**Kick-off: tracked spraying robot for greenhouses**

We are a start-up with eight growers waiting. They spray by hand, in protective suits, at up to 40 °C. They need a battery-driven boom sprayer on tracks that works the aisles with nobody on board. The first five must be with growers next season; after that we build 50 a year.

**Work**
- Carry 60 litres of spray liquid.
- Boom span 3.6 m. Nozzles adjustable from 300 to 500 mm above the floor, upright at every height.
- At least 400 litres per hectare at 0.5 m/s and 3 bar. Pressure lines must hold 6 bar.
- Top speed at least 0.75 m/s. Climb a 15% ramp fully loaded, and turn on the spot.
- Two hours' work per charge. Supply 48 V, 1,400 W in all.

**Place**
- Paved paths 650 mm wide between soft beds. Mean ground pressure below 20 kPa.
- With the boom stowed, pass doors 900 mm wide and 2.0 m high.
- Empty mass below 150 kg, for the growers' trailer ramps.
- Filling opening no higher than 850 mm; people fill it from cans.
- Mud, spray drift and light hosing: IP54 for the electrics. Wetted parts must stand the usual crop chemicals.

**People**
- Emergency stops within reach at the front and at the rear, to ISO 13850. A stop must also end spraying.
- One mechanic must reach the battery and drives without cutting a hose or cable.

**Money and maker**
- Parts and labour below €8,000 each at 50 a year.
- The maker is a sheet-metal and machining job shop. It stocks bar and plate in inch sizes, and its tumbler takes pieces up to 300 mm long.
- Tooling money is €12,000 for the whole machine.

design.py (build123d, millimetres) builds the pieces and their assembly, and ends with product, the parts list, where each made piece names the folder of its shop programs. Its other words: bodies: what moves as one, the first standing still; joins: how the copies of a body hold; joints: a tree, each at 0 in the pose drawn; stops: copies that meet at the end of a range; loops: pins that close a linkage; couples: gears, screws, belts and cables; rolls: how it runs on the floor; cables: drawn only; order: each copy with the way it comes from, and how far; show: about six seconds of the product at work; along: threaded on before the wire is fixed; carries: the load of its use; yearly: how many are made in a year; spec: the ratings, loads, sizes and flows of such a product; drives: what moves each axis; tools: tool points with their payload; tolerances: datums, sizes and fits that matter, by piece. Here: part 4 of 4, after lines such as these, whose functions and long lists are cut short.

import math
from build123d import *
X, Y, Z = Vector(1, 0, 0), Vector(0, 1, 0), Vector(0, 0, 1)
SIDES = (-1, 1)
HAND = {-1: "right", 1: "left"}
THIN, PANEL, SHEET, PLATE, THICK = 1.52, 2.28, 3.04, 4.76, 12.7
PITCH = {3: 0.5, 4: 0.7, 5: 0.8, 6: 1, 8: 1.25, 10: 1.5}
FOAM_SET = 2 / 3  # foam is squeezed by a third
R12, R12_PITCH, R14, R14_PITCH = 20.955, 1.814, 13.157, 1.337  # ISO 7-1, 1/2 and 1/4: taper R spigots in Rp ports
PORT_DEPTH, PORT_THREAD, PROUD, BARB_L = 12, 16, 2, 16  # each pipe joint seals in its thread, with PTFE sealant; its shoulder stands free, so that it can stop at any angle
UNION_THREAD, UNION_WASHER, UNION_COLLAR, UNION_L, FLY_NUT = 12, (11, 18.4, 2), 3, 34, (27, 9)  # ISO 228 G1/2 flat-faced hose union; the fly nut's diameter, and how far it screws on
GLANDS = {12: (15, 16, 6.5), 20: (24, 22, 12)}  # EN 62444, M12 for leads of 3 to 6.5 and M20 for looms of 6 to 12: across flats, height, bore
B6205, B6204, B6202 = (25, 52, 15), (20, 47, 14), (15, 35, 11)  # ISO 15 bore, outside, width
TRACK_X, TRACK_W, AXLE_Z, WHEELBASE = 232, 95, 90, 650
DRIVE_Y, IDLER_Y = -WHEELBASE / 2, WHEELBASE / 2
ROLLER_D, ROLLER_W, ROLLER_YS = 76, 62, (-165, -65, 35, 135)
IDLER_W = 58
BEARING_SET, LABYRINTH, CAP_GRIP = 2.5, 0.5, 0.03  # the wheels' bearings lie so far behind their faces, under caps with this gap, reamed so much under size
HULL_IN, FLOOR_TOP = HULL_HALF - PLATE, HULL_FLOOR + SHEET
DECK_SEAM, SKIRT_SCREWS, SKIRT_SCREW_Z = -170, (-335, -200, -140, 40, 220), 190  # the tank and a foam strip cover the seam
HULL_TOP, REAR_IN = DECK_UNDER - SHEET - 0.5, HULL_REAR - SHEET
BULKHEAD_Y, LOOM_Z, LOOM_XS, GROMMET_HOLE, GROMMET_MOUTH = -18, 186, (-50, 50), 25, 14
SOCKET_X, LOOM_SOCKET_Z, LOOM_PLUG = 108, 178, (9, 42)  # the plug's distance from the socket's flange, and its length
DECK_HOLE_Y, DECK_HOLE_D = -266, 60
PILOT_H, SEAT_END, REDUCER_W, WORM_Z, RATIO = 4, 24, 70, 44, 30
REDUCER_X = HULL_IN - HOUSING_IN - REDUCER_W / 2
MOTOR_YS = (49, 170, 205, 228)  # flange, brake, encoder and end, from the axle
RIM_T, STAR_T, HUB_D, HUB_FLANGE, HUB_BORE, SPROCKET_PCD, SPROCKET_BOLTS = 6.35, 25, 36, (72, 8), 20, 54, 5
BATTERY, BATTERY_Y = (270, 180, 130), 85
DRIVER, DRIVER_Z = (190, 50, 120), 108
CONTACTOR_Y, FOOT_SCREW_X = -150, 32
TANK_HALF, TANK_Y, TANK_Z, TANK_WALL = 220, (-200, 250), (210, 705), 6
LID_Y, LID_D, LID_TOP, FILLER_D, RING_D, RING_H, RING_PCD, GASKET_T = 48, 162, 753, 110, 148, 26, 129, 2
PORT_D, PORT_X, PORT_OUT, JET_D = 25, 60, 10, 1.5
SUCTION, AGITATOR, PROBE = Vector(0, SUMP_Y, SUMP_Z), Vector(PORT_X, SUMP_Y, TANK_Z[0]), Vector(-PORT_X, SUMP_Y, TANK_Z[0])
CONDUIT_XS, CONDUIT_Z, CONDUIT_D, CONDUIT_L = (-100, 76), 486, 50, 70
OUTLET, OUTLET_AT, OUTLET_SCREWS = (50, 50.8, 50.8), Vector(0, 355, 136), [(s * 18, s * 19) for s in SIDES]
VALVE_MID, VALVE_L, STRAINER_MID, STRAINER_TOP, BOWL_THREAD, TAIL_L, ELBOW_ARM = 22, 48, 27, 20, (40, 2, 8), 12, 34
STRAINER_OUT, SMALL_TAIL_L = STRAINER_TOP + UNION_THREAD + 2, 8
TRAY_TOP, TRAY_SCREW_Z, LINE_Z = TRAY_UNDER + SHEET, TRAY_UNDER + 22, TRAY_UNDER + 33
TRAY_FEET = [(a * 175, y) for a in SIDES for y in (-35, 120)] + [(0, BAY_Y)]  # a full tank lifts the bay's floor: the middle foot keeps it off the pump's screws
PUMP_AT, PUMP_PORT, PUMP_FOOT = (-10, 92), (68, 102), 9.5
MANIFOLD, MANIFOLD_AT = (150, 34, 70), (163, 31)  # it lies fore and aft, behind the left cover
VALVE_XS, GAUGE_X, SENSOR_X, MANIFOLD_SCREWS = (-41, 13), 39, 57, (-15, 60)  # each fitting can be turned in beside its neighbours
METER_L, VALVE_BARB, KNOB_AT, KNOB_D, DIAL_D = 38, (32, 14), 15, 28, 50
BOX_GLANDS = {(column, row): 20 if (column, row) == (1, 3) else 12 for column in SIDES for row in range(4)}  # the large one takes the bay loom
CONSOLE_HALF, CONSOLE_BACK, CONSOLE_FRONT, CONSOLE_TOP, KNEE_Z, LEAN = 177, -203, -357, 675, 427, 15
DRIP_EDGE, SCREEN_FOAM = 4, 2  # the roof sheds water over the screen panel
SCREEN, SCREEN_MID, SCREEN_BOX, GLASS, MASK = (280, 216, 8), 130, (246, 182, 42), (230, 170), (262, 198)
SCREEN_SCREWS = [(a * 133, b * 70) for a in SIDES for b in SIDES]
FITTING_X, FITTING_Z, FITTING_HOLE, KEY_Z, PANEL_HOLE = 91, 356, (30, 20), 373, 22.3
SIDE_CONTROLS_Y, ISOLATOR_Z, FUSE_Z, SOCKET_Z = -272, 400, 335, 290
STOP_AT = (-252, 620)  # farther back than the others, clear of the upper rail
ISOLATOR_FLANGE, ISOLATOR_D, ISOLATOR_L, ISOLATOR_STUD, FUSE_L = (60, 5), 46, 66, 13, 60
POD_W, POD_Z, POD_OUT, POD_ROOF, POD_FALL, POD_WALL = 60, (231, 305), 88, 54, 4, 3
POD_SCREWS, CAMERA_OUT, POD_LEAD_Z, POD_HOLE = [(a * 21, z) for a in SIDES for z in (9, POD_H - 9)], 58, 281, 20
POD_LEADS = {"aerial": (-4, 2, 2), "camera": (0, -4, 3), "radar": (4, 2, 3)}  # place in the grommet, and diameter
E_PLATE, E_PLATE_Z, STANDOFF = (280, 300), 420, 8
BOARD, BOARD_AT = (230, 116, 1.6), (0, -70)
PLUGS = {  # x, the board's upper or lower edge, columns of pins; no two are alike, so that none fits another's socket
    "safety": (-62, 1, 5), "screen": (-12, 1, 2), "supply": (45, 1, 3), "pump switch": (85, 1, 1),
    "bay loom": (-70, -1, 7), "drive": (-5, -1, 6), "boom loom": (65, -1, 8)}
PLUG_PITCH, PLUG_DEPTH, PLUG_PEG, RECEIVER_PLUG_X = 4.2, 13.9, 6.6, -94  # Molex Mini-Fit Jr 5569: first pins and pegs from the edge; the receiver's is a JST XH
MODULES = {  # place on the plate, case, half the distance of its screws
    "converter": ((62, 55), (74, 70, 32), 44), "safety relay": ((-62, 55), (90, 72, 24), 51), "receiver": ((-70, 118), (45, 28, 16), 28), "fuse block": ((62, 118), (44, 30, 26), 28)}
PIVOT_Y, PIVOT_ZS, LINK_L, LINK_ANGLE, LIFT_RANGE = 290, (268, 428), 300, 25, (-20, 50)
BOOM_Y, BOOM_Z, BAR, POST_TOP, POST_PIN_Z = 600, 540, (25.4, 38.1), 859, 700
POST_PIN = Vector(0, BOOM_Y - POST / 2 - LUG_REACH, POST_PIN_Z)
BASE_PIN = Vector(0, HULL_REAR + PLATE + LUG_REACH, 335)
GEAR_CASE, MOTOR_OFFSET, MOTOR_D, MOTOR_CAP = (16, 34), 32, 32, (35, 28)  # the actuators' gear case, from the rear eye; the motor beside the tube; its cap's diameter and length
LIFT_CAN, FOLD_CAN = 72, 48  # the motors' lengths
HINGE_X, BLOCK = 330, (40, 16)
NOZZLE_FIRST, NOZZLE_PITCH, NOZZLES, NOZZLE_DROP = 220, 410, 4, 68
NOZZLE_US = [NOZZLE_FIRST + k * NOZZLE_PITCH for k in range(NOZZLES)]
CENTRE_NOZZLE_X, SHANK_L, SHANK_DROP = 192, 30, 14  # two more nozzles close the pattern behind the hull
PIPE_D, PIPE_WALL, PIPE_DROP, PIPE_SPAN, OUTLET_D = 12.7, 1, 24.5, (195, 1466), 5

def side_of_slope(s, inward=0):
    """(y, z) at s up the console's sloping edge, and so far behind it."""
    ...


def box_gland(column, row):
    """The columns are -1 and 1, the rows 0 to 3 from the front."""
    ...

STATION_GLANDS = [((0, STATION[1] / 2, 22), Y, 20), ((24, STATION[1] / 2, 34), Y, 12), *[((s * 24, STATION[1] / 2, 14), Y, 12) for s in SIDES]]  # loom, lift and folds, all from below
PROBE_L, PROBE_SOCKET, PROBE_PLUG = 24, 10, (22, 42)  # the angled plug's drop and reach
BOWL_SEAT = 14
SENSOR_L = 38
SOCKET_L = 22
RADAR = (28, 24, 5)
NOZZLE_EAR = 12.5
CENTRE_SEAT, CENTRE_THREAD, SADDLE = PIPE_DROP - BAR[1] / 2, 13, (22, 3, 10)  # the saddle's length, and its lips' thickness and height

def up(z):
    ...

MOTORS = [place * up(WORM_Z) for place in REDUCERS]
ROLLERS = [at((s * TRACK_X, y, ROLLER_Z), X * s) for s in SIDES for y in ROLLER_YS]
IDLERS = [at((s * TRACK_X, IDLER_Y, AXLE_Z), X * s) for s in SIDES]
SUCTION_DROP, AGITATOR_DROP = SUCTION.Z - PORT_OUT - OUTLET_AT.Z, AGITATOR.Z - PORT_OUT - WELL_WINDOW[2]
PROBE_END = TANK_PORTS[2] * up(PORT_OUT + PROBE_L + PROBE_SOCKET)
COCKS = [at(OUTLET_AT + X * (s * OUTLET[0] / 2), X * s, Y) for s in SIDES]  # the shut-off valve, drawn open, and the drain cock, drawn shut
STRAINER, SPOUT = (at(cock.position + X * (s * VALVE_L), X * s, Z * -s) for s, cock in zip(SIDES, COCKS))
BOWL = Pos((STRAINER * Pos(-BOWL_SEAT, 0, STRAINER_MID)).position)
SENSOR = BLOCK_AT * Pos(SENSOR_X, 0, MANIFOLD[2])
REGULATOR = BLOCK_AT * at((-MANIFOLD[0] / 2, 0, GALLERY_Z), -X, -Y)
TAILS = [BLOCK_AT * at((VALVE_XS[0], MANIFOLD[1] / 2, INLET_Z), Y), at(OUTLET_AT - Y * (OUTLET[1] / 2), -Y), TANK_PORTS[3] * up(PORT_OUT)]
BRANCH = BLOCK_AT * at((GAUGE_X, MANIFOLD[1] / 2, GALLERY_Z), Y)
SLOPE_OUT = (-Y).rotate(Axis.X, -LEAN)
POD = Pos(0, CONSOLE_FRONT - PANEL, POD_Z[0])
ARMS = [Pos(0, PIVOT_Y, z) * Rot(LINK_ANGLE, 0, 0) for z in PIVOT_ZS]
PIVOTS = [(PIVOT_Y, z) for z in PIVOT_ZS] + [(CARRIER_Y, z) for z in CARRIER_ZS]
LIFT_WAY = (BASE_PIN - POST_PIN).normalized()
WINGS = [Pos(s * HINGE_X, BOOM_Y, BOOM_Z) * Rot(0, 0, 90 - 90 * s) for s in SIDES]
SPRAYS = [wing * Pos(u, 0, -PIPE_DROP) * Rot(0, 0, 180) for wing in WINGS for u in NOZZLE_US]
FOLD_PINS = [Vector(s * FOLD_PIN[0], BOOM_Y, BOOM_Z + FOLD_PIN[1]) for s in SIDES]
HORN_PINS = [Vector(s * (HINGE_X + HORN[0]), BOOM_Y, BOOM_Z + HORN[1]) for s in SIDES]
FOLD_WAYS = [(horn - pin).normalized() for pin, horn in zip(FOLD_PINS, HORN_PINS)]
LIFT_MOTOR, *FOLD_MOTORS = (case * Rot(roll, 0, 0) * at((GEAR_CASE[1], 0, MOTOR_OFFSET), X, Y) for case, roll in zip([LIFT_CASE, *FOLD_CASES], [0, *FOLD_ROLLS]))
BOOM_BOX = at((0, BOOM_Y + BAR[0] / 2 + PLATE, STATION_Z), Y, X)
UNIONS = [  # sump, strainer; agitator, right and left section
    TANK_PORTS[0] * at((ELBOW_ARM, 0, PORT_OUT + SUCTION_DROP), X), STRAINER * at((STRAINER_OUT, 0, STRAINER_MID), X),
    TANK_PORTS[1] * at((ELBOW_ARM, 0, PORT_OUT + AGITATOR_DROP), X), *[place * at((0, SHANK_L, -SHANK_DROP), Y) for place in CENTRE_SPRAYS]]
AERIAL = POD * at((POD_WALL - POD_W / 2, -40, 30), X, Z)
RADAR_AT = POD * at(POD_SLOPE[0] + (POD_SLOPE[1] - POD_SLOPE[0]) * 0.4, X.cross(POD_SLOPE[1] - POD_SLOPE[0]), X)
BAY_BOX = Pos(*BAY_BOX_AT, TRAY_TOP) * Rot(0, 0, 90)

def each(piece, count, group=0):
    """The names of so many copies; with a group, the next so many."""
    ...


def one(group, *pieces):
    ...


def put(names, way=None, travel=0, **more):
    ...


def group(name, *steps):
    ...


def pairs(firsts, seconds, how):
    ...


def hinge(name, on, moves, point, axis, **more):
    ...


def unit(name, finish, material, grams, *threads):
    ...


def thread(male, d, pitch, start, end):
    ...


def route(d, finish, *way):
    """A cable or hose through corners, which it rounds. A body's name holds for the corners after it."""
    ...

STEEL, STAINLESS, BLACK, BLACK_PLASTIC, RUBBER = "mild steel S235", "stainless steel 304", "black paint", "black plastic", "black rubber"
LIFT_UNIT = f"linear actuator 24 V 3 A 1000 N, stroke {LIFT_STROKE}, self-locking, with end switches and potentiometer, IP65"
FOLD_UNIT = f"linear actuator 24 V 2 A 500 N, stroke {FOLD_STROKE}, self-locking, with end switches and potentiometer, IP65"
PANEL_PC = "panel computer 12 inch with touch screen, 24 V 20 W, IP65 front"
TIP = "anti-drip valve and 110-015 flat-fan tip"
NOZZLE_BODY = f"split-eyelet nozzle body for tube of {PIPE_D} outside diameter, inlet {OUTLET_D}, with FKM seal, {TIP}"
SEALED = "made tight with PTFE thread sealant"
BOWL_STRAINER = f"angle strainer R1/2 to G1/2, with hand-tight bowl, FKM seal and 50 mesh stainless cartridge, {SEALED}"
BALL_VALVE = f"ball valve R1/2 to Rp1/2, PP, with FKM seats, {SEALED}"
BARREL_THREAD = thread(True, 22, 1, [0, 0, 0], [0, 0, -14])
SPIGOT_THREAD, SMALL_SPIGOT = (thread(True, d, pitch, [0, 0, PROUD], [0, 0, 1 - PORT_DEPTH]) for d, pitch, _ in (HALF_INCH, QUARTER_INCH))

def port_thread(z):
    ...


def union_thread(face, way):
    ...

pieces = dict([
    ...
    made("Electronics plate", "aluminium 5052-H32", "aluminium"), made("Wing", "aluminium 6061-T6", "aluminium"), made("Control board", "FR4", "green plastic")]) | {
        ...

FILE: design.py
    "Filler basket": unit("filler basket 110, 18 mesh", "white plastic", "PP", 50),
    "Drain spout": unit(f"elbow R1/2 to barb 13, {SEALED}", BLACK_PLASTIC, "PP", 16, SPIGOT_THREAD),
    "Suction elbow": unit(f"elbow R1/2 to G1/2, {SEALED}", BLACK_PLASTIC, "PP", 18, SPIGOT_THREAD, union_thread((ELBOW_ARM, 0, SUCTION_DROP), X)),
    "Agitator": unit(f"long elbow R1/2 to G1/2 with agitator jet {JET_D}, {SEALED}", BLACK_PLASTIC, "PP", 30, SPIGOT_THREAD, union_thread((ELBOW_ARM, 0, AGITATOR_DROP), X)),
    "Fly nut": unit("ribbed fly nut G1/2, hand-tight", BLACK_PLASTIC, "PP", 5, thread(False, R12, R12_PITCH, [0, 0, -FLY_NUT[1]], [0, 0, 1])),
    "Union washer": unit("flat washer for a G1/2 fly nut, FKM", RUBBER, "rubber FKM", 0.6),
    "Suction tail": unit("hose tail 13 for a G1/2 fly nut", BLACK_PLASTIC, "PP", 3),
    "Delivery tail": unit("hose tail 10 for a G1/2 fly nut", BLACK_PLASTIC, "PP", 3),
    "Level probe": unit(f"optical low-level switch R1/2, 5 V, IP67, with M12 socket, {SEALED}", "white plastic", "PP", 30, SPIGOT_THREAD, thread(True, 12, 1, [0, 0, PROBE_L], [0, 0, PROBE_L + PROBE_SOCKET])),
    "Probe plug": unit("angled keyed M12 sensor plug with coupling nut, IP67, moulded on its lead", BLACK_PLASTIC, "PA6", 12, thread(False, 12, 1, [0, 0, -8], [0, 0, 0])),
    **dict.fromkeys(("Shut-off valve", "Drain cock"), unit(BALL_VALVE, BLACK_PLASTIC, "PP", 45, SPIGOT_THREAD, port_thread(VALVE_L))),
    "Valve plug": unit(BALL_VALVE, "red plastic", "PP", 15),
    "Strainer": unit(BOWL_STRAINER, BLACK_PLASTIC, "PP", 65, SPIGOT_THREAD, union_thread((STRAINER_OUT, 0, STRAINER_MID), X),
                     thread(True, *BOWL_THREAD[:2], [-BOWL_SEAT, 0, STRAINER_MID], [-BOWL_SEAT - BOWL_THREAD[2], 0, STRAINER_MID])),
    "Strainer bowl": unit(BOWL_STRAINER, "dark grey plastic", "PP", 35, thread(False, *BOWL_THREAD[:2], [0, 0, 0], [0, 0, -BOWL_THREAD[2] - 1])),
    "Flow meter": unit(f"turbine flow meter R1/2 to Rp1/2, 1 to 30 L/min, 5 V Hall output, {SEALED}", BLACK_PLASTIC, "PA6", 50, SPIGOT_THREAD, port_thread(METER_L)),
    "Hose tail": unit(f"hose tail R1/2 to 13, {SEALED}", BLACK_PLASTIC, "PP", 8, SPIGOT_THREAD),
    "Branch tail": unit(f"hose tail R1/4 to 10, {SEALED}", BLACK_PLASTIC, "PP", 4, SMALL_SPIGOT),
    "Pump": unit("diaphragm pump 24 V 120 W, 9 L/min at 3 bar, with pressure switch and rubber feet", BLACK_PLASTIC, "PP", 2600),
    "Section valve": unit(f"solenoid valve R1/2, 24 V 8 W, normally shut, FKM, {SEALED}", "grey plastic", "PA6", 190, SPIGOT_THREAD),
    "Pressure gauge": unit(f"pressure gauge 50, back entry R1/4, 0 to 6 bar, glycerine-filled, {SEALED}", "stainless steel", STAINLESS, 110, SMALL_SPIGOT),
    "Pressure sensor": unit(f"pressure sensor R1/4, 0 to 10 bar, 5 V, IP67, {SEALED}", "stainless steel", STAINLESS, 50, SMALL_SPIGOT),
    "Regulator": unit(f"pressure relief regulator R1/2 to barb 13, 1 to 6 bar, for 1 to 30 L/min, {SEALED}", "green plastic", "PA6", 90, SPIGOT_THREAD),
    **{f"{hand.title()} centre nozzle": unit(f"{hand}-hand dry-boom nozzle body with saddle for tube of {BAR[0]} and brass M5 insert, inlet G1/2, shank for hose of 10 bore, {TIP}", BLACK_PLASTIC, "acetal (POM)", 38,
                                             thread(False, 5, PITCH[5], [0, 0, CENTRE_SEAT], [0, 0, CENTRE_SEAT - CENTRE_THREAD]), union_thread((0, SHANK_L, -SHANK_DROP), Y)) for hand in HAND.values()},
    "Nozzle": unit(NOZZLE_BODY, BLACK_PLASTIC, "acetal (POM)", 24, *[thread(False, 3, PITCH[3], [0, s * NOZZLE_EAR, -0.5], [0, s * NOZZLE_EAR, -11]) for s in SIDES]),
    "Nozzle clamp": unit(NOZZLE_BODY, BLACK_PLASTIC, "acetal (POM)", 3),
    "Screen": unit(PANEL_PC, "#dfe1e6 paint", "aluminium", 2100, *[thread(False, 4, PITCH[4], [x, y, -SCREEN_FOAM * FOAM_SET], [x, y, 6.5]) for x, y in SCREEN_SCREWS]),
    "Screen frame": unit(PANEL_PC, BLACK_PLASTIC, "PC", 25),
    "Screen glass": unit(PANEL_PC, "#c5cce0 plastic", "glass", 120),
    "Battery gauge": unit("snap-in battery gauge 48 V, sealed", "light grey plastic", "ABS", 18),
    "Pump switch": unit("snap-in rocker switch 24 V 6 A, sealed", "light grey plastic", "PA6", 14),
    "Key switch": unit("key switch 22, off, on and sprung start, 24 V 5 A, IP65", BLACK_PLASTIC, "PA6", 45, BARREL_THREAD),
    "Stop button": unit("latching emergency stop button 22, two break contacts 24 V 6 A, IP65", "red plastic", "PA6", 55, BARREL_THREAD),
    "Isolator": unit("flange-mounted battery isolator switch 48 V 100 A, two M8 studs, IP65", "red plastic", "PA6", 230),
    "Charge socket": unit("keyed charging socket 58 V 10 A, fused, with cap", BLACK_PLASTIC, "PA6", 35, BARREL_THREAD),
    "Camera": unit("USB camera 5 V, IP67, with M12 lens barrel, an O-ring under its shoulder and a moulded-on lead", BLACK_PLASTIC, "aluminium", 20, thread(True, 12, 1, [0, 0, 0], [0, 0, -11])),
    "Radar": unit("obstacle radar sensor 60 GHz, 5 V, USB, 120 degree field, 0.1 to 5 m, potted in its case, IP67, with a moulded-on lead", BLACK_PLASTIC, "PC", 6),
    "Link bush": unit("flanged polymer bush 1/2 x 19/32 x 3/4", "dark grey plastic", "acetal (POM)", 2),
    "Hinge bush": unit("flanged wrapped bush 1/2 x 19/32 x 1/2, bronze-backed with PTFE lining, 250 MPa at rest", "brass", "phosphor bronze", 7),
    "Post cap": unit("finned tube plug 25.4 square", BLACK_PLASTIC, "LDPE", 4),
    "Wing cap": unit("finned tube plug 28.6 square", "light grey plastic", "LDPE", 4),
    "Lift actuator": unit(LIFT_UNIT, BLACK, "aluminium", 680),
    "Lift motor": unit(LIFT_UNIT, "zinc steel", "steel", 320),
    "Lift motor cap": unit(LIFT_UNIT, BLACK_PLASTIC, "PA6", 50),
    "Lift rod": unit(LIFT_UNIT, "stainless steel", STAINLESS, 250),
    **dict.fromkeys(("Right fold actuator", "Left fold actuator"), unit(FOLD_UNIT, "aluminium", "aluminium", 590)),  # one unit, with its eye set either way
    "Fold motor": unit(FOLD_UNIT, "zinc steel", "steel", 230),
    "Fold motor cap": unit(FOLD_UNIT, BLACK_PLASTIC, "PA6", 50),
    "Fold rod": unit(FOLD_UNIT, "stainless steel", STAINLESS, 170),
}

bodies = {
    "hull": [],
    "lid": ["Lid-1"],
    "valve plug": ["Valve plug-1"],
    "drain plug": ["Valve plug-2"],
    "strainer bowl": ["Strainer bowl-1"],
    **{name: one(k, "Torque tube") + each("Lift link", 2, k) + each("Link boss", 2, k) + each("Link bush", 2, k) + each("Link bush", 2, k + 2) for k, name in enumerate(("lower arm", "upper arm"))},
    "carrier": one(0, "Centre bar", "Post", "Post cap", "Station plate") + each("Fold plate", 2) + each("Hinge bush", 4) + each("Lift pin", 2, 1)
    + each("Pin clip", 4, 1) + one(0, "Stop station", "Stop head") + each("Box screw", 2, 1) + each("Eye pin", 3) + each("Eye clip", 6)
    + one(0, "Right centre nozzle", "Left centre nozzle") + one(3, "Union washer", "Fly nut") + one(4, "Union washer", "Fly nut") + each("Delivery tail", 3)[1:]
    + [name for piece in ("Carrier cheek", "Hinge block", "Hinge gusset", "Post lug", "Centre screw", "Wing stop", "Stop nut") for name in each(piece, 2)],
    "lift actuator": one(0, "Lift actuator", "Lift motor", "Lift motor cap"),
    "lift rod": ["Lift rod-1"],
}
joins = [
    *pairs(each("Hull side", 2) + one(0, "Bulkhead", "Wet well") + each("Tow lug", 2), "Hull bottom-1", "weld"), *pairs(each("Hull side", 2), "Bulkhead-1", "weld"),  # MIG fillets
    *[join for k in (0, 1) for join in pairs(each("Deck nut", len(SKIRT_SCREWS), k) + each("Frame nut", 4, k), f"Hull side-{k + 1}", "weld")],  # projection welds
    *pairs(each("Strap stud", 4) + each("Unit stud", 2), "Hull bottom-1", "press"),  # self-clinching
    *pairs(each("Bulkhead nut", 4), "Bulkhead-1", "crimp"), *pairs(each("Tray nut", 10), "Pump tray-1", "crimp"),
    ["Battery pad-1", "Battery tray-1", "glue"], ["Hull seal-1", "Hull side-1", "glue"], ["Seam seal-1", "Tank deck-1", "glue"],
    *pairs(each("Conduit", 2) + each("Tank boss", 4), "Tank-1", "weld"),  # the conduits by hot air at both walls, the bosses by spinning
    *pairs(each("Ring insert", 6), "Tank-1", "crimp"),
    ["Filler basket-1", "Filler ring-1", "rests"], *pairs(one(0, "Screen frame", "Screen glass"), "Screen-1", "glue"),
    *pairs(each("Tray foot", len(TRAY_FEET)), "Pump tray-1", "glue"),
    *pairs(one(0, "Console side", "Control side"), "Console back-1", "weld"), ["Console back-1", "Deck-1", "weld"], *pairs(one(0, "Console side", "Control side", "Deck"), "Console face-1", "weld"),  # TIG
    *pairs(each("Panel stiffener", 2), "Screen panel-1", "weld"), *pairs(each("Panel stiffener", 2, 1), "Switch panel-1", "weld"),
    *pairs(one(0, "Upper gasket", "Lower gasket"), "Console face-1", "glue"), *pairs(each("Vent", 2), "Console side-1", "snap"),
    *pairs(each("Plate standoff", 4), "Console back-1", "press"), *pairs(each("Board standoff", 5), "Electronics plate-1", "press"),
    *pairs(one(0, "Battery gauge", "Pump switch"), "Switch panel-1", "snap"), *pairs(one(0, "Aerial", "Radar"), "Sensor pod-1", "glue"),
    *pairs(each("Actuator lug", 2) + ["Outlet shelf-1"], "Lift bracket-1", "weld"), *pairs(each("Post lug", 2) + each("Fold plate", 2) + ["Station plate-1"], "Post-1", "weld"),
    *pairs(["Post-1"] + each("Fold plate", 2) + each("Carrier cheek", 2) + each("Hinge block", 2) + each("Hinge gusset", 2), "Centre bar-1", "weld"),
    *pairs(each("Hinge gusset", 2), each("Hinge block", 2), "weld"), ["Post cap-1", "Post-1", "press"],
]
# The idlers' take-up is drawn locked by its screws and jam nut, and the bought switches and the regulator are one piece each: they have no joints
joints = [
    hinge("lift", "hull", "lower arm", [0, *PIVOTS[0]], X, range=[a - LINK_ANGLE for a in LIFT_RANGE]),
    hinge("upper arm", "hull", "upper arm", [0, *PIVOTS[1]], X),
    hinge("carrier", "lower arm", "carrier", [0, *PIVOTS[2]], X),
    hinge("lift eye", "carrier", "lift actuator", POST_PIN, X),
    {"name": "lift stroke", "type": "slide", "on": "lift actuator", "moves": "lift rod", "at": BASE_PIN, "axis": LIFT_WAY},
    {"name": "lid", "type": "screw", "on": "hull", "moves": "lid", "at": [0, LID_Y, LID_TOP], "axis": Z, "pitch": 6, "range": [0, 1440], "comes_out": True},
    hinge("shut-off", "hull", "valve plug", (COCKS[0] * up(VALVE_MID)).position, Y, range=[0, 90], holds_by=["Shut-off valve-1", "Valve plug-1"]),
    hinge("drain", "hull", "drain plug", (COCKS[1] * up(VALVE_MID)).position, Y, range=[0, 90], holds_by=["Drain cock-1", "Valve plug-2"]),
    {"name": "strainer bowl", "type": "screw", "on": "hull", "moves": "strainer bowl", "at": BOWL.position, "axis": -Z, "pitch": BOWL_THREAD[1], "range": [0, 1440], "comes_out": True},
]
loops = [{"between": ["upper arm", "carrier"], "at": [0, *PIVOTS[3]], "axis": X}, {"between": ["lift rod", "hull"], "at": BASE_PIN, "axis": X}]
drives = [{"joint": "lift", "by": ["Lift actuator-1", "Lift rod-1"], "rated": 85, "peak": 100, "speed": 5}]  # 1000 N on a lever of 88 at the top, 213 at the bottom
couples, track_steps, drive_steps, arm_steps, wing_steps = [], [], [], [], []


def wheel_steps(kind, k, out):
    """Each bearing is pressed home by its outer ring, then the axle is slid through, and the caps are pressed against each other: no force goes through the balls."""
    first, second = zip(each(f"{kind} bearing inner", 2, k), each(f"{kind} bearing outer", 2, k))
    return [put(one(k, kind)), put(list(first), -out, 30), put(list(second), out, 30), put(one(k, f"{kind} axle"), out, 80), put(one(2 * k, f"{kind} spacer"), -out, 15), put(one(2 * k + 1, f"{kind} spacer"), out, 15)]


def union_steps(k, tail, way):
    return [put(one(k, "Union washer"), way, 10), put(tail, way, 10), put(one(k, "Fly nut"), way, 45)]

for k, s in enumerate(SIDES):
    side, out, n = HAND[s], X * s, len(ROLLER_YS)
    frame, track, wing, pipe = one(k, "Track frame", "Track", "Wing", "Spray pipe")
    rollers, actuator = range(k * n, k * n + n), f"{side.title()} fold actuator-1"
    bodies |= {
        f"{side} sprocket": one(k, "Drive shaft", "Reducer key", "Sprocket key", "Worm wheel", "Sprocket hub", "Sprocket star", "End washer", "End screw")
        + each("Drive bearing inner", 2, k) + each("Sprocket rim", 2, k) + each("Sprocket sleeve", SPROCKET_BOLTS, k) + each("Sprocket bolt", SPROCKET_BOLTS, k),
        f"{side} rotor": one(k, "Motor rotor", "Worm"),
        f"{side} idler": one(k, "Idler") + each("Idler bearing outer", 2, k),
        **{f"roller {r + 1}": one(r, "Roller") + each("Roller bearing outer", 2, r) for r in rollers},
        f"{side} wing": one(k, "Wing", "Wing cap", "Spray pipe", "Pipe inlet", "Pipe plug", "Hinge pin", "Stop bar") + one(k + 1, "Rod pin") + each("Wing cheek", 2, k) + each("Crush sleeve", 2, k) + each("Pipe post", 3, k) + each("Pipe screw", 3, k)
        + each("Nozzle", NOZZLES, k) + each("Nozzle clamp", NOZZLES, k) + each("Nozzle screw", 2 * NOZZLES, k)
        + each("Pin clip", 2, k + 4) + each("Eye clip", 2, k + 4) + each("Boom bolt", 3, k) + each("Boom nut", 3, k),
        f"{side} fold actuator": [actuator, *one(k, "Fold motor", "Fold motor cap")],
        f"{side} fold rod": one(k, "Fold rod"),
    }
    joints += [
        hinge(f"{side} track", "hull", f"{side} sprocket", [s * TRACK_X, DRIVE_Y, AXLE_Z], X),
        hinge(f"{side} rotor", "hull", f"{side} rotor", MOTORS[k].position, Y),
        hinge(f"{side} idler", "hull", f"{side} idler", IDLERS[k].position, X),
        *[hinge(f"roller {r + 1}", "hull", f"roller {r + 1}", ROLLERS[r].position, X) for r in rollers],
        hinge(f"{side} fold", "carrier", f"{side} wing", WINGS[k].position, Y * -s, range=[0, 90]),
        hinge(f"{side} fold eye", "carrier", f"{side} fold actuator", FOLD_PINS[k], Y),
        {"name": f"{side} fold stroke", "type": "slide", "on": f"{side} fold actuator", "moves": f"{side} fold rod", "at": HORN_PINS[k], "axis": FOLD_WAYS[k]},
    ]
    loops.append({"between": [f"{side} fold rod", f"{side} wing"], "at": HORN_PINS[k], "axis": Y})
    couples += [
        {"follows": f"{side} rotor", "drive": f"{side} track", "ratio": RATIO, "between": one(k, "Worm", "Worm wheel"), "unit": True},
        {"follows": f"{side} idler", "drive": f"{side} track", "between": [f"Idler-{k + 1}", f"Sprocket star-{k + 1}"], "belt": track},
        *[{"follows": f"roller {r + 1}", "drive": f"{side} track", "between": [f"Roller-{r + 1}", f"Sprocket star-{k + 1}"], "belt": track} for r in rollers],
    ]
    drives += [
        {"joint": f"{side} track", "by": one(k, "Motor stator", "Motor rotor"), "rated": 35, "peak": 60, "speed": 600, "brake": True},  # 1.6 N m x 30 x 0.73
        {"joint": f"{side} fold", "by": [actuator, *one(k, "Fold rod")], "rated": 27, "peak": 32, "speed": 10},  # 500 N on a lever of 58 when level, less the eyes' friction
    ]
    joins += [
        *pairs(each("Frame boss", 4, k) + one(k, "Tension plate"), frame, "weld"),
        *[join for kind, r in [("Idler", k), *[("Roller", r) for r in rollers]]
          for join in pairs(each(f"{kind} spacer", 2, r), f"{kind} axle-{r + 1}", "press") + pairs(each(f"{kind} bearing outer", 2, r), f"{kind}-{r + 1}", "press")],
        *pairs(each("Drive bearing inner", 2, k) + one(k, "Reducer key", "Sprocket key"), f"Drive shaft-{k + 1}", "press"),
        *pairs(each("Drive bearing outer", 2, k) + one(k, "Shaft seal"), f"Bearing housing-{k + 1}", "press"),
        *pairs(each("Lift link", 2, k), f"Torque tube-{k + 1}", "weld"), *pairs(each("Link boss", 2, k), each("Lift link", 2, k), "weld"),
        *pairs(each("Link bush", 2, k), f"Torque tube-{k + 1}", "press"), *pairs(each("Link bush", 2, k + 2), each("Link boss", 2, k), "press"),
        *pairs(each("Hinge bush", 2, k), f"Hinge block-{k + 1}", "press"),
        *pairs(each("Pipe post", 3, k) + one(k, "Pipe inlet", "Pipe plug"), pipe, "weld"),  # TIG
        [f"Wing cap-{k + 1}", wing, "press"],
    ]
    track_steps += [
        *[group(f"roller {r + 1}", *wheel_steps("Roller", r, out)) for r in rollers],
        group(f"{side} idler", *wheel_steps("Idler", k, out), put(one(k, "Idler fork"), -Y, 110)),
        group(f"{side} track frame", put(frame), put(each("Frame boss", 4, k), -out, 20), put(one(k, "Tension plate"), -Z, 90),
              put(one(k, "Tension nut"), -Z, 80), put(one(k, "Tension screw"), -Y, 60), put(f"@{side} idler", Y, 140),
              *[put(f"@roller {r + 1}", -Z, 70) for r in rollers],
              put([f"Idler screw-{2 * k + 1}"] + [f"Roller screw-{2 * r + 1}" for r in rollers], -out, 30), put([f"Idler screw-{2 * k + 2}"] + [f"Roller screw-{2 * r + 2}" for r in rollers], out, 30)),
        put(f"@{side} track frame", out, 40), put(each("Frame bolt", 4, k), out, 125),
        group(f"{side} shaft", put(one(k, "Drive shaft")), put(one(2 * k, "Drive bearing inner", "Drive bearing outer"), -out, 100), put(one(2 * k + 1, "Drive bearing inner", "Drive bearing outer"), out, 90),
              put(one(k, "Bearing housing"), out, 130), put(one(k, "Shaft seal"), out, 70), put(one(k, "Reducer key", "Sprocket key"), -Z, 15)),
        put(f"@{side} shaft", path=[out * -95, Z * 200]),
    ]
    drive_steps += [
        group(f"{side} gearmotor", put(one(k, "Reducer case", "Worm wheel", "Worm")), put(one(k, "Motor stator", "Motor rotor", "Motor brake", "Motor encoder"), Y, 40), put(each("Motor screw", 4, k), Y, 200)),
        put(f"@{side} gearmotor", path=[out * -72, Z * 200]), put(each("Reducer bolt", 4, k), out, 60),
        group(f"{side} sprocket", put(one(k, "Sprocket hub")), put(f"Sprocket rim-{2 * k + 1}", out, 50), put(one(k, "Sprocket star"), out, 50), put(each("Sprocket sleeve", SPROCKET_BOLTS, k), out, 40),
              put(f"Sprocket rim-{2 * k + 2}", out, 20), put(each("Sprocket bolt", SPROCKET_BOLTS, k), out, 50)),
        put(f"@{side} sprocket", out, 80), put(one(k, "End washer"), out, 30), put(one(k, "End screw"), out, 30),
        put(track, in_place="wound"),  # the endless belt is levered on from the side, with the idler slid forward; then it is tensioned and locked
        put(one(k, "Sprocket guard"), out, 15), put(each("Guard screw", 3, k), out, 15),
    ]
    arm_steps += [group(f"arm {k + 1}", put(one(k, "Torque tube")), *[step for j, a in enumerate(SIDES) for step in (put(one(2 * k + j, "Lift link"), X * a, 40), put(one(2 * k + j, "Link boss"), X * a, 40))],
                        *[put([f"Link bush-{2 * k + j + 1}", f"Link bush-{2 * k + j + 5}"], X * a, 25) for j, a in enumerate(SIDES)]),
                  put(f"@arm {k + 1}", Y, 60), put(one(k, "Lift pin"), X, 370), put(each("Pin clip", 2, k), Y, 25)]
    wing_steps += [
        group(f"{side} pipe", put(pipe), put(each("Pipe post", 3, k), Z, 15), put(one(k, "Pipe inlet"), -out, 15), put(one(k, "Pipe plug"), out, 15),
              put(each("Nozzle", NOZZLES, k), -Z, 30), put(each("Nozzle clamp", NOZZLES, k), Z, 20), put(each("Nozzle screw", 2 * NOZZLES, k), Z, 20)),
        group(f"{side} wing", put(wing), put(each("Crush sleeve", 2, k), Y, 35), put(one(2 * k, "Wing cheek"), Y * -s, 15), put(one(2 * k + 1, "Wing cheek"), Y * s, 15), put(one(k, "Stop bar"), -Z, 40),
              put(each("Boom bolt", 3, k), -Y, 55), put(each("Boom nut", 3, k), Y, 20), put(one(k, "Wing cap"), out, 15), put(f"@{side} pipe", -Z, 45), put(each("Pipe screw", 3, k), Z, 15)),
        put(f"@{side} wing", path=[Z * 3, out * 110]), put(one(k, "Hinge pin"), Y, 55), put(each("Pin clip", 2, k + 4), Z, 30),
        put([actuator, *one(k, "Fold motor", "Fold motor cap", "Fold rod")], Z, 40), put(one(k + 1, "Eye pin", "Rod pin"), Y, 55), put(each("Eye clip", 2, k + 1) + each("Eye clip", 2, k + 4), Z, 15),
    ]

order = [
    put("Hull bottom-1"), put(each("Strap stud", 4) + each("Unit stud", 2), -Z, 20),
    *[step for k, s in enumerate(SIDES) for step in (
        group(f"{HAND[s]} hull side", put(one(k, "Hull side")), put(each("Deck nut", len(SKIRT_SCREWS), k) + each("Frame nut", 4, k), X * -s, 15)), put(f"@{HAND[s]} hull side", X * s, 20))],
    put(one(0, "Bulkhead", "Wet well"), Z, 180), put(each("Tow lug", 2), -Y, 20),
    put(each("Bulkhead nut", 4), -Y, 15), put(each("Bulkhead grommet", 3), Y, 15), put("Motor driver-1", Z, 180), put(each("Driver screw", 4), -Y, 20),
    *track_steps, *drive_steps,
    put("Contactor-1", Z, 180), put(each("Unit nut", 2), Z, 15),
    group("lift bracket", put("Lift bracket-1"), put(each("Actuator lug", 2) + ["Outlet shelf-1"], Y, 30)), put("@lift bracket", Y, 40), put(each("Bracket bolt", 4), Y, 25), put(each("Bracket nut", 4), -Y, 20),
    put(each("Loom socket", 2), -Y, 30), put(each("Socket nut", 2), Y, 30), put(each("Loom plug", 2), Y, 20),
    group("battery tray", put("Battery tray-1"), put("Battery pad-1", Z, 30)), put("@battery tray", path=[Z * 2, Z * 180]), put("Battery-1", Z, 180), put(each("Battery strap", 2), Z, 180), put(each("Strap nut", 4), Z, 15),
    put("Hull seal-1", Z, 50),
    group("manifold", put("Manifold-1"), put(each("Flow meter", 2), Z, 20), put(each("Section valve", 2) + ["Pressure sensor-1"], Z, 20), put("Pressure gauge-1", X, 20), put("Regulator-1", -Y, 20), put(one(0, "Hose tail", "Branch tail"), -X, 20)),
    group("pump tray", put("Pump tray-1"), put(each("Tray nut", 6), Z, 15), put(each("Tray nut", 2, 3), -X, 15), put(each("Tray nut", 2, 4), X, 15),
          put(each("Tray foot", len(TRAY_FEET)), -Z, 10), put(["Pump-1", "Junction box-1"], Z, 40), put(each("Pump screw", 4) + each("Box screw", 2), Z, 25),
          put("@manifold", Z, 40), put(each("Manifold screw", 2), -Z, 20)),
    group("tank", put("Tank-1"), put(each("Tank insert", 6), -Z, 30), put(each("Cover insert", 4), -X, 25), put(each("Cover insert", 4, 1), X, 25), put(each("Conduit", 2), Y, 80),
          put(each("Tank boss", 3), -Z, 15), put("Tank boss-4", Y, 15), put("Hose tail-3", Y, 20), put("Suction elbow-1", -Z, 20), put(one(0, "Agitator", "Level probe"), -Z, 40), put("@pump tray", X, 460),
          put("Bay cover-1", -X, 20), put("Gauge cover-1", X, 25), put(each("Cover screw", 6), -X, 15), put(each("Cover screw", 6, 1), X, 15),
          put(each("Ring insert", 6), Z, 25), put("Filler gasket-1", Z, 10), put("Filler ring-1", Z, 10), put(each("Ring screw", 6), Z, 45), put("Filler basket-1", Z, 100), put("Lid-1", Z, 30)),
    group("electronics", put("Electronics plate-1"), put(each("Board standoff", 5), Y, 15), put(one(0, "Control board", "Converter", "Safety relay", "Fuse block", "Receiver"), -Y, 20),
          put(each("Board screw", 5) + each("Module screw", 8), -Y, 15)),
    group("console", put("Deck-1"), put("Console back-1", Z, 20), put("Console side-1", -X, 20), put("Control side-1", X, 20), put("Console face-1", -Y, 30), put(each("Plate standoff", 4), Y, 15), put("Deck grommet-1", Z, 15)),
    put("@console", Z, 60), put(each("Deck screw", 2), -X, 20), put(each("Deck screw", 7)[5:], X, 20), put("@electronics", path=[Y * -89, Z * 420]), put(each("Plate screw", 4), -Y, 15),
    group("tank deck", put("Tank deck-1"), put(one(0, "Tank mat", "Seam seal"), Z, 10), put("@tank", Z, 100), put(each("Tank screw", 6), -Z, 25)),
    put("@tank deck", Z, 560), put(each("Deck screw", 5)[2:], -X, 20), put(each("Deck screw", 10)[7:], X, 20),
    *union_steps(0, "Suction tail-1", Y), *union_steps(2, "Delivery tail-1", Y), put("Probe plug-1", path=[Z * -10, Y * 100]),
    group("outlet", put("Outlet block-1"), put("Hose tail-2", -Y, 20), put(["Shut-off valve-1", "Valve plug-1"], -X, 20), put(["Drain cock-1", "Valve plug-2"], X, 20),
          put("Strainer-1", -X, 20), put("Drain spout-1", X, 20), put("Strainer bowl-1", -Z, 15)),
    put("@outlet", Y, 100), put(each("Outlet screw", 2), -Z, 20), *union_steps(1, "Suction tail-2", Z),
    put(each("Vent", 2), -X, 15), put(one(0, "Stop button", "Main fuse", "Charge socket", "Isolator"), X, 75), put(each("Panel nut", 3), -X, 65), put(each("Isolator screw", 4), X, 20), put(each("Isolator nut", 4), path=[X * -110, Z * -70, Y * -200]),
    *[put(one(k, "Upper rail"), path=[X * (-40 * s), Y * 10, SLOPE_OUT.cross(X) * -400]) for k, s in enumerate(SIDES)],  # each rail goes in through the other panel's window
    *[put(one(k, "Lower rail"), path=[X * (-40 * s), Y * 10, Z * 460]) for k, s in enumerate(SIDES)],
    put(each("Rail screw", 4), -X, 15), put(each("Rail screw", 4, 1), X, 15),
    put("Upper gasket-1", SLOPE_OUT, 15), put("Lower gasket-1", -Y, 15), put(each("Panel spacer", 4), SLOPE_OUT, 10), put(each("Panel spacer", 4, 1), -Y, 10),
    group("pod", put("Sensor pod-1"), put("Aerial-1", path=[X * 20, Y * 60]), put("Camera-1", path=[Z * 12, Y * 20, Z * 8, Y * 60]), put("Camera nut-1", -Z, 15), put("Radar-1", Y, 80)),
    group("switch panel", put("Switch panel-1"), put(each("Panel stiffener", 2, 1), Y, 10), put("Pod grommet-1", Y, 10), put("Pod gasket-1", -Y, 10),
          put(one(0, "Battery gauge", "Pump switch", "Key switch") + ["@pod"], -Y, 45), put(["Panel nut-4"] + each("Pod screw", 4), Y, 45)),
    group("screen panel", put("Screen panel-1"), put(each("Panel stiffener", 2), -SLOPE_OUT, 10), put("Screen gasket-1", SLOPE_OUT, 10), put(one(0, "Screen", "Screen frame", "Screen glass"), SLOPE_OUT, 50), put(each("Screen screw", 4), -SLOPE_OUT, 50)),
    put("@switch panel", -Y, 60), put("@screen panel", SLOPE_OUT, 60), put(each("Panel screw", 4), SLOPE_OUT, 20), put(each("Panel screw", 4, 1), -Y, 20),
    *arm_steps,
    group("carrier", put("Centre bar-1"), put("Carrier cheek-1", -X, 130), put("Carrier cheek-2", X, 130), put("Hinge block-1", -X, 20), put("Hinge block-2", X, 20), put("Post-1", Z, 20),
          put(each("Hinge gusset", 2), Z, 20), put(["Fold plate-1"] + each("Post lug", 2), -Y, 30), put(["Fold plate-2", "Station plate-1"], Y, 20), put("Post cap-1", Z, 15),
          put(["Hinge bush-1", "Hinge bush-3"], -Y, 20), put(["Hinge bush-2", "Hinge bush-4", "Stop station-1", "Stop head-1"], Y, 20), put(each("Box screw", 2, 1), Y, 20),
          put(each("Wing stop", 2), Z, 30), put(each("Stop nut", 2) + one(0, "Right centre nozzle", "Left centre nozzle"), -Z, 20), put(each("Centre screw", 2), Z, 55),
          put(one(0, "Lift actuator", "Lift motor", "Lift motor cap", "Lift rod"), -Y, 60), put("Eye pin-1", X, 55), put(each("Eye clip", 2), Z, 20)),
    put("@carrier", Y, 320), put(each("Lift pin", 2, 1), X, 370), put(each("Pin clip", 4, 1), Y, 22),
    put("Rod pin-1", X, 55), put(each("Eye clip", 2, 3), Z, 20),
    *wing_steps, *union_steps(3, "Delivery tail-2", Y), *union_steps(4, "Delivery tail-3", Y),
]

# Electrics
# 48 V, 40 A: battery > main fuse > isolator > contactor > motor driver > each motor's phases (2 x 21 A peak); battery minus > driver.
#   The charge socket is wired to the battery's fused charge lead. Isolator > fuse block > converter (10 A) and battery gauge (1 A); gauge minus > converter minus > driver minus.
# 24 V, 15 A: converter > control board. From the board, always on: screen (2 A fuse, with CAN), safety relay (3 A fuse), and the 5 V regulator (1 A) for
#   the controller, receiver, flow meters, pressure sensor, level probe and potentiometers. Camera and radar hang on the screen's USB; the receiver's aerial lies in the plastic pod.
# Stop circuit: both channels of the safety relay run through the console's stop button and, by the boom loom, the rear stop station. The key switch feeds and starts it,
#   and it starts only while the contactor's mirror contact is shut; releasing a button starts nothing. Its force-guided contacts give
#   SAFE_A, for the coils of the contactor and of the board's power relay (0.5 A fuse), and SAFE_B, for brakes (0.5 A and a 1 A fuse each) and valves (2 x 0.35 A, 1 A fuse).
#   So a stop drops the contactor, sets both brakes and shuts both valves, whatever the board does. The controller reads SAFE_A.
# 24 V, switched: the power relay closes only once its rail is precharged. It feeds the pump (5 A, 7 A fuse; the pump switch is an input) by the bay loom,
#   and lift (3 A, 5 A fuse) and folds (2 x 2 A, limited by their bridges) by the boom loom, which also brings their potentiometers back.
#   The bay loom brings back both flow meters, the pressure sensor and the level probe. Each loom parts at a socket in the hull's rear wall; the two are keyed differently.
# Each encoder goes to the motor driver, which takes its speeds from the board over CAN.
# Each lead ends in a keyed plug, a lug or a gland, and each hose in an ear clamp on its barb; only the hose unions, the plugs of looms and probe, and the sockets of board and battery are drawn
RED, HOSE = "red rubber", "#e9e2cf plastic"
TERMINAL_Y, MODULE_Y = CONSOLE_BACK - 2 * STANDOFF - BOARD[2] - 5, CONSOLE_BACK - STANDOFF - SHEET
BOARD_LOW, BOARD_HIGH = (E_PLATE_Z + BOARD_AT[1] + s * (BOARD[1] / 2 - 1) for s in SIDES)
DRIVER_FACE, BATTERY_SOCKET, CONTACTOR_TOP = BULKHEAD_Y - SHEET / 2 - DRIVER[1], BATTERY_Y - BATTERY[1] / 2 + 50, FLOOR_TOP + 68
STUDS = [Vector(CONSOLE_HALF - ISOLATOR_L, SIDE_CONTROLS_Y + s * ISOLATOR_STUD, ISOLATOR_Z) for s in SIDES]  # the isolator's, in and out
PLUG_END, PUMP_LINE = REAR_IN + sum(LOOM_PLUG), PUMP_AT[1] - PUMP_PORT[1]
PORT_Z, PROBE_LEAD = TRAY_TOP + MANIFOLD[2] + METER_L + VALVE_BARB[1], (PROBE_END * Pos(PROBE_PLUG[1], 0, PROBE_PLUG[0])).position
VALVE_YS, SPILL = [MANIFOLD_AT[1] + x for x in VALVE_XS], (REGULATOR * Pos(-VALVE_BARB[0], 0, KNOB_AT)).position
SHANK_Z = BOOM_Z - PIPE_DROP - SHANK_DROP
UNION_ENDS, TAIL_ENDS = [(place * up(UNION_L)).position for place in UNIONS], [(place * up(TAIL_L + BARB_L)).position for place in TAILS]
BRANCH_END = (BRANCH * up(SMALL_TAIL_L + BARB_L)).position
LIFT_LEAD = (LIFT_MOTOR * up(LIFT_CAN + MOTOR_CAP[1] / 3)).position + X * (MOTOR_CAP[0] / 2)
LANES = {"return": (-11, 2), "agitator": (2, -13), "right": (4, 12), "left": (13, -1)}  # the four hoses, side by side in the left conduit


def terminal(x, z):
    return x, TERMINAL_Y, z


def upper_plug(name, z=BOARD_HIGH):
    return terminal(PLUGS[name][0], z)


def down_from_board(name, hole, aside=0):
    """From a plug at the board's lower edge to a place in the deck's hole."""
    return terminal(PLUGS[name][0] + aside, BOARD_LOW), terminal(PLUGS[name][0] + aside, 270), (hole[0], DECK_HOLE_Y + hole[1], 228)


def on_module(name, x, z, out=12):
    """x and z in halves of its case, from the case's middle."""
    (a, b), size, _ = MODULES[name]
    return Vector(a + x * size[0] / 2, MODULE_Y - out, E_PLATE_Z + b + z * size[1] / 2)


def screen_socket(x, drop=0):
    return (x, *side_of_slope(SCREEN_MID - SCREEN_BOX[1] / 2 - drop, 30))


def into_pod(lead, *ys):
    x, z, _ = POD_LEADS[lead]
    return [(x, y, POD_LEAD_Z + z) for y in ys]


def out_of_gland(column, row, z):
    """Up from the bay's box."""
    top = (BAY_BOX * box_gland(column, row) * up(GLANDS[BOX_GLANDS[column, row]][1])).position
    return top, (top.X, top.Y, z)


def out_of_station(k, length):
    start, way, size = STATION_GLANDS[k]
    return [(BOOM_BOX * Pos(Vector(start) + way * (GLANDS[size][1] + reach))).position for reach in (0, length)]


def in_lane(hose, *ys):
    x, z = LANES[hose]
    return [Vector(CONDUIT_XS[1] + x, y, CONDUIT_Z + z) for y in ys]


def on_arm(k, x, along, above):
    return (ARMS[k] * Pos(x, along, above)).position


CONVERTER_MINUS, GAUGE_BACK = on_module("converter", 0.2, -1, 20), Vector(-FITTING_X, CONSOLE_FRONT - PANEL + 22, FITTING_Z)
cables = [
    # 48 V
    route(7, RED, "hull", (-4, BATTERY_SOCKET, LOOM_Z), (-4, -50, LOOM_Z), (-8, -200, 150), (-8, DECK_HOLE_Y - 6, 150), (-8, DECK_HOLE_Y - 6, FUSE_Z), (CONSOLE_HALF - FUSE_L, SIDE_CONTROLS_Y, FUSE_Z)),
    route(7, RED, "hull", (140, SIDE_CONTROLS_Y - 10, FUSE_Z), (140, -312, FUSE_Z), (75, -312, 345), STUDS[0] - X * 40, STUDS[0]),
    route(7, RED, "hull", STUDS[1], STUDS[1] - X * 50, (8, DECK_HOLE_Y + 4, 372), (8, DECK_HOLE_Y + 4, 140), (13, CONTACTOR_Y, 140), (13, CONTACTOR_Y, CONTACTOR_TOP)),
    route(7, RED, "hull", (-13, CONTACTOR_Y, CONTACTOR_TOP), (-13, CONTACTOR_Y, 140), (-28, -100, 152), (-28, DRIVER_FACE, 152)),
    route(7, RUBBER, "hull", (4, BATTERY_SOCKET, LOOM_Z), (4, -112, LOOM_Z), (4, -112, 142), (4, DRIVER_FACE, 142)),
    *[route(8, "orange rubber", "hull", (s * REDUCER_X, DRIVE_Y + MOTOR_YS[1] - 10, 183), (s * REDUCER_X, -135, 183), (s * 66, -92, 162), (s * 66, DRIVER_FACE, 162)) for s in SIDES],  # phases
    *[route(4, RUBBER, "hull", (s * (REDUCER_X - 18), DRIVE_Y + MOTOR_YS[3], 143), (s * (REDUCER_X - 18), -89, 143), (s * 72, -76, 143), (s * 72, DRIVER_FACE, 143)) for s in SIDES],  # encoders
    route(6, RUBBER, "hull", (CONSOLE_HALF - 28, SIDE_CONTROLS_Y, SOCKET_Z), (0, DECK_HOLE_Y + 13, SOCKET_Z), (0, DECK_HOLE_Y + 13, 178), (0, -180, 178), (0, -120, 192), (0, BATTERY_SOCKET, 192)),  # charging
    route(5, RED, "hull", STUDS[1] + Vector(6, 0, 4), STUDS[1] + Vector(6, 0, 90), on_module("fuse block", 1, 0) + X * 36, on_module("fuse block", 1, 0)),
    route(5, RED, "hull", on_module("fuse block", 0, -1), on_module("converter", 0, 1)),
    route(5, RUBBER, "hull", CONVERTER_MINUS, CONVERTER_MINUS - Z * 18, (36, -290, 420), (15, DECK_HOLE_Y - 16, 340), (15, DECK_HOLE_Y - 16, 166), (18, -130, 166), (18, -95, 146), (18, DRIVER_FACE, 146)),
    route(3, RED, "hull", on_module("fuse block", -1, 0), on_module("fuse block", -1, 0) - X * 25, (-40, -270, 500), (-FITTING_X, -300, FITTING_Z), GAUGE_BACK),
    route(3, RUBBER, "hull", CONVERTER_MINUS - X * 5, CONVERTER_MINUS - X * 5 - Z * 16, (20, -290, 415), GAUGE_BACK + Vector(8, 30, 0), GAUGE_BACK + X * 8),
    # 24 V and signals in console and hull
    route(6, RUBBER, "hull", on_module("converter", -0.46, -1), upper_plug("supply")),
    route(8, RUBBER, "hull", on_module("safety relay", 0, -1), upper_plug("safety")),
    route(6, RUBBER, "hull", on_module("safety relay", 0.8, 1), on_module("safety relay", 0.8, 1) + Z * 70, (105, *STOP_AT), (CONSOLE_HALF - 36, *STOP_AT)),
    route(5, RUBBER, "hull", on_module("safety relay", 0.5, -0.7, 24), on_module("safety relay", 0.5, -0.7, 50), (0, -290, KEY_Z), (0, CONSOLE_FRONT - PANEL + 36, KEY_Z)),
    route(5, RUBBER, "hull", upper_plug("screen"), upper_plug("screen", 426), screen_socket(-12, 30), screen_socket(-12)),
    route(3, RUBBER, "hull", terminal(RECEIVER_PLUG_X, BOARD_HIGH - 6), (RECEIVER_PLUG_X, -252, BOARD_HIGH - 6), on_module("receiver", -0.5, 0, 38), on_module("receiver", -0.5, 0, 16)),
    route(5, RUBBER, "hull", upper_plug("pump switch"), upper_plug("pump switch", 426), (FITTING_X, -310, 426), (FITTING_X + 10, -300, FITTING_Z + 8), (FITTING_X, CONSOLE_FRONT - PANEL + 22, FITTING_Z)),
    *[route(4, RUBBER, "hull", *down_from_board("drive", (s * 22, -2), s * 10), (s * 22, DECK_HOLE_Y - 2, 130), (s * 38, -138, 128), (s * (REDUCER_X - 39), -138, 134)) for s in SIDES],  # brakes
    route(5, RUBBER, "hull", *down_from_board("drive", (-7, 22), -3), (-7, DECK_HOLE_Y + 22, 172), (0, DECK_HOLE_Y + 22, 155), (0, DECK_HOLE_Y + 22, 80), (0, CONTACTOR_Y - 24, 80)),  # coil and mirror contact
    route(5, "violet rubber", "hull", *down_from_board("drive", (7, 22), 3), (7, DECK_HOLE_Y + 22, 156), (30, -150, 156), (30, DRIVER_FACE, 156)),  # CAN
    route(2, RUBBER, "hull", on_module("receiver", 0.5, 0, 16), on_module("receiver", 0.5, 0, 34), (-70, -270, 380), (-20, -320, POD_LEAD_Z), *into_pod("aerial", -340, -380),
          (AERIAL * Pos(10, 0, 14)).position, (AERIAL * Pos(10, 0, 1.2)).position),
    route(3, RUBBER, "hull", screen_socket(-50), screen_socket(-50, 30), *into_pod("camera", -315, -385), (POD * Pos(0, 6 - CAMERA_OUT, 34)).position, (POD * Pos(0, 6 - CAMERA_OUT, POD_WALL + 18)).position),
    route(3, RUBBER, "hull", screen_socket(40), screen_socket(40, 30), *into_pod("radar", -325, -385), (RADAR_AT * Pos(4, 0, 20)).position, (RADAR_AT * Pos(4, 0, RADAR[2])).position),
    *[route(10, RUBBER, "hull", *down_from_board(name, (s * 15, 11)), (s * 15, DECK_HOLE_Y + 11, 168), (x, -150, LOOM_Z), (x, 10, LOOM_Z), (s * SOCKET_X, 110, LOOM_Z), (s * SOCKET_X, 165, LOOM_Z),
            (s * SOCKET_X, 200, LOOM_SOCKET_Z), (s * SOCKET_X, REAR_IN - SOCKET_L, LOOM_SOCKET_Z)) for s, x, name in zip(SIDES, LOOM_XS, ("bay loom", "boom loom"))],
    # The bay loom, and the leads to the level probe, pump, valves, flow meters and pressure sensor
    route(10, RUBBER, "hull", (-SOCKET_X, PLUG_END, LOOM_SOCKET_Z), (-SOCKET_X, 335, LOOM_SOCKET_Z), (CONDUIT_XS[0] - 12, 335, CONDUIT_Z), (CONDUIT_XS[0] - 12, 145, CONDUIT_Z), *out_of_gland(1, 3, CONDUIT_Z)[::-1]),
    route(3, RUBBER, "hull", *out_of_gland(-1, 3, 510), (CONDUIT_XS[0] - 4, 150, CONDUIT_Z + 15), (CONDUIT_XS[0] - 4, 285, CONDUIT_Z + 15), (-130, 305, CONDUIT_Z + 15), (-125, 320, 240), (-PORT_X, 310, 200), PROBE_LEAD + Y * 45, PROBE_LEAD),
    route(6, RUBBER, "hull", *out_of_gland(1, 0, 470), (-70, PUMP_LINE - 6, 470), (PUMP_AT[0] - 15, PUMP_LINE - 6, 470)),
    *[route(4, RUBBER, "hull", *out_of_gland(-1, k, 530), (-120, 22 + 28 * k, 530), (80, y, 530), (MANIFOLD_AT[0] - 14, y, 530)) for k, y in enumerate(VALVE_YS)],
    *[route(3, RUBBER, "hull", *out_of_gland(1, k + 1, 505), (10, y + 12, 495), (55, y, 465), (MANIFOLD_AT[0] - 24, y, 465)) for k, y in enumerate(VALVE_YS)],
    route(4, RUBBER, "hull", *out_of_gland(-1, 2, 530), (SENSOR.position.X, SENSOR.position.Y, 530), (SENSOR * up(SENSOR_L)).position),
    # The boom loom and its leads. The loom and the two wing hoses hang in free loops from plug or conduit to the carrier, with 60 to spare
    # at the worst end of the lift; their points on the lower arm only carry the drawn loops along
    route(10, RUBBER, "hull", (SOCKET_X, PLUG_END, LOOM_SOCKET_Z), (SOCKET_X, 360, LOOM_SOCKET_Z), "lower arm", on_arm(0, 50, 90, -25), on_arm(0, 20, 235, -75), "carrier", *out_of_station(0, 453)[::-1]),
    route(5, RUBBER, "carrier", *out_of_station(1, 90), (70, BOOM_Y - 25, 655), "lift actuator", LIFT_LEAD + X * 45, LIFT_LEAD),
    *[route(5, RUBBER, "carrier", *out_of_station(2 + k, 221), f"{HAND[s]} fold actuator", (FOLD_MOTORS[k] * up(GEAR_CASE[0] - GEAR_CASE[1])).position) for k, s in enumerate(SIDES)],
    # Hoses: sump to outlet block, strainer to pump, pump to manifold, regulator to the top of the tank, manifold to agitator; each valve to its centre nozzle, and on behind the hinge to the wing
    route(18, HOSE, "hull", UNION_ENDS[0], TAIL_ENDS[1]),
    route(18, HOSE, "hull", UNION_ENDS[1], (CONDUIT_XS[0] + 9, OUTLET_AT.Y, CONDUIT_Z), (CONDUIT_XS[0] + 9, 150, CONDUIT_Z),
          (-138, 75, LINE_Z), (-138, PUMP_LINE, LINE_Z), (PUMP_AT[0] - PUMP_PORT[0], PUMP_LINE, LINE_Z)),
    route(18, HOSE, "hull", (PUMP_AT[0] + PUMP_PORT[0], PUMP_LINE, LINE_Z), TAIL_ENDS[0]),
    route(18, HOSE, "hull", SPILL, SPILL - X * 72, SPILL + Vector(-72, 105, 4), *in_lane("return", 150, 345), TAIL_ENDS[2] + Y * 58, TAIL_ENDS[2]),
    route(14, HOSE, "hull", BRANCH_END, BRANCH_END - X * 44, *in_lane("agitator", 155, 324), UNION_ENDS[2] + Y * 46, UNION_ENDS[2]),
    *[route(14, HOSE, "hull", (MANIFOLD_AT[0] - VALVE_BARB[0], y, PORT_Z), (CONDUIT_XS[1] + 10 * s, y, PORT_Z), *in_lane(HAND[s], 150, 360),
            "lower arm", on_arm(0, 88 + 25 * s, 125, 45), on_arm(0, 90 * s, 235, 50), "carrier", (s * 100, 620, 445), (s * 165, 712, 400), end + Y * 52, end)
      for s, y, end in zip(SIDES, VALVE_YS, UNION_ENDS[3:])],
    *[route(14, HOSE, "carrier", (s * (CENTRE_NOZZLE_X + SHANK_L), BOOM_Y, SHANK_Z), (s * 243, BOOM_Y, SHANK_Z), (s * 295, BOOM_Y + 52, BOOM_Z - 14),
            f"{HAND[s]} wing", (s * (HINGE_X + 80), BOOM_Y + 52, BOOM_Z - 20), (s * (HINGE_X + 150), BOOM_Y, BOOM_Z - PIPE_DROP), (s * (HINGE_X + PIPE_SPAN[0] - 24), BOOM_Y, BOOM_Z - PIPE_DROP)) for s in SIDES],
]

product = {
    "name": "Tracked greenhouse boom sprayer",
    "yearly": 50,
    "pieces": pieces,
    "bodies": bodies,
    "joins": joins,
    "joints": joints,
    "stops": [{"joint": f"{HAND[s]} fold", "at": 0, "between": one(k, "Stop bar", "Wing stop")} for k, s in enumerate(SIDES)],
    "loops": loops,
    "couples": couples,
    "drives": drives,
    "rolls": {"along": -Y, "wheels": [["right track", "Sprocket rim-1"], ["left track", "Sprocket rim-3"]]},
    "tools": [{"on": "Tank-1", "at": [0, sum(TANK_Y) / 2, sum(TANK_Z) / 2], "payload_kg": 60},
              *[{"on": f"Nozzle-{k}", "at": (SPRAYS[k - 1] * up(PIPE_DROP - NOZZLE_DROP)).position, "payload_kg": 0.15} for k in (NOZZLES, 2 * NOZZLES)]],  # the liquid in the tank, and in each pipe
    "carries": [{"on": ["Tank-1"], "newtons": 600}],
    "tolerances": {wheel: {"features": [{"at": [0, 0, s * (w / 2 - BEARING_SET - bearing[2] / 2)], "size": "H6"} for s in SIDES]}
                   for wheel, w, bearing in (("Idler", IDLER_W, B6204), ("Roller", ROLLER_W, B6202))},  # the bearing seats
    "cables": cables,
    "order": order,
    "show": [
        {"move": {"right fold": 90, "left fold": 90, "lift": 25}, "seconds": 1.5},
        {"move": {"right fold": 0, "left fold": 0}, "seconds": 1.5},
        {"move": {"lift": -25}, "seconds": 1},
        {"move": {"roll": 900}, "seconds": 2, "steady": True},
        {"move": {"lift": 0}, "seconds": 0.8},
    ],
    "spec": {
        "grams": 115000,
        "size": [3606, None, LID_TOP], "volts": 48, "watts": 1400,  # the height is the lid's; as drawn, the rear stop station rises to 880
        "loads": [{"in": "Spray pipe-1", "bar": 6}, {"in": "Manifold-1", "bar": 6}],
        "flows": [
            {"of": "water", "in": SUCTION + Z * 3, "out": UNION_ENDS[0] - Y * 4, "bore": 8},
            {"of": "water", "in": (TAILS[1] * up(TAIL_L + 12)).position, "out": UNION_ENDS[1] - Z * 4, "open": {"shut-off": 0}, "shut": {"shut-off": 90}, "bore": 8},
            {"of": "water", "in": (TAILS[1] * up(TAIL_L + 12)).position, "out": (SPOUT * Pos(ELBOW_ARM - 4, 0, SUCTION_DROP)).position, "open": {"drain": 90}, "shut": {"drain": 0}, "bore": 8},
            {"of": "water", "bar": 3, "in": (TAILS[0] * up(TAIL_L + 12)).position, "out": [MANIFOLD_AT[0] - VALVE_BARB[0] + 4, VALVE_YS[1], PORT_Z], "bore": 6},
            {"of": "water", "bar": 3, "in": (TAILS[0] * up(TAIL_L + 12)).position, "out": SPILL + X * 4, "bore": 8},
            {"of": "water", "bar": 3, "in": (TAILS[0] * up(TAIL_L + 12)).position, "out": BRANCH_END + X * 4, "bore": 6},
            *[{"of": "water", "bar": 3, "in": (wing * Pos(PIPE_SPAN[0] - 20, 0, -PIPE_DROP)).position, "out": (wing * Pos(NOZZLE_US[-1], 0, 6 - NOZZLE_DROP)).position, "bore": 4} for wing in WINGS]]},
}
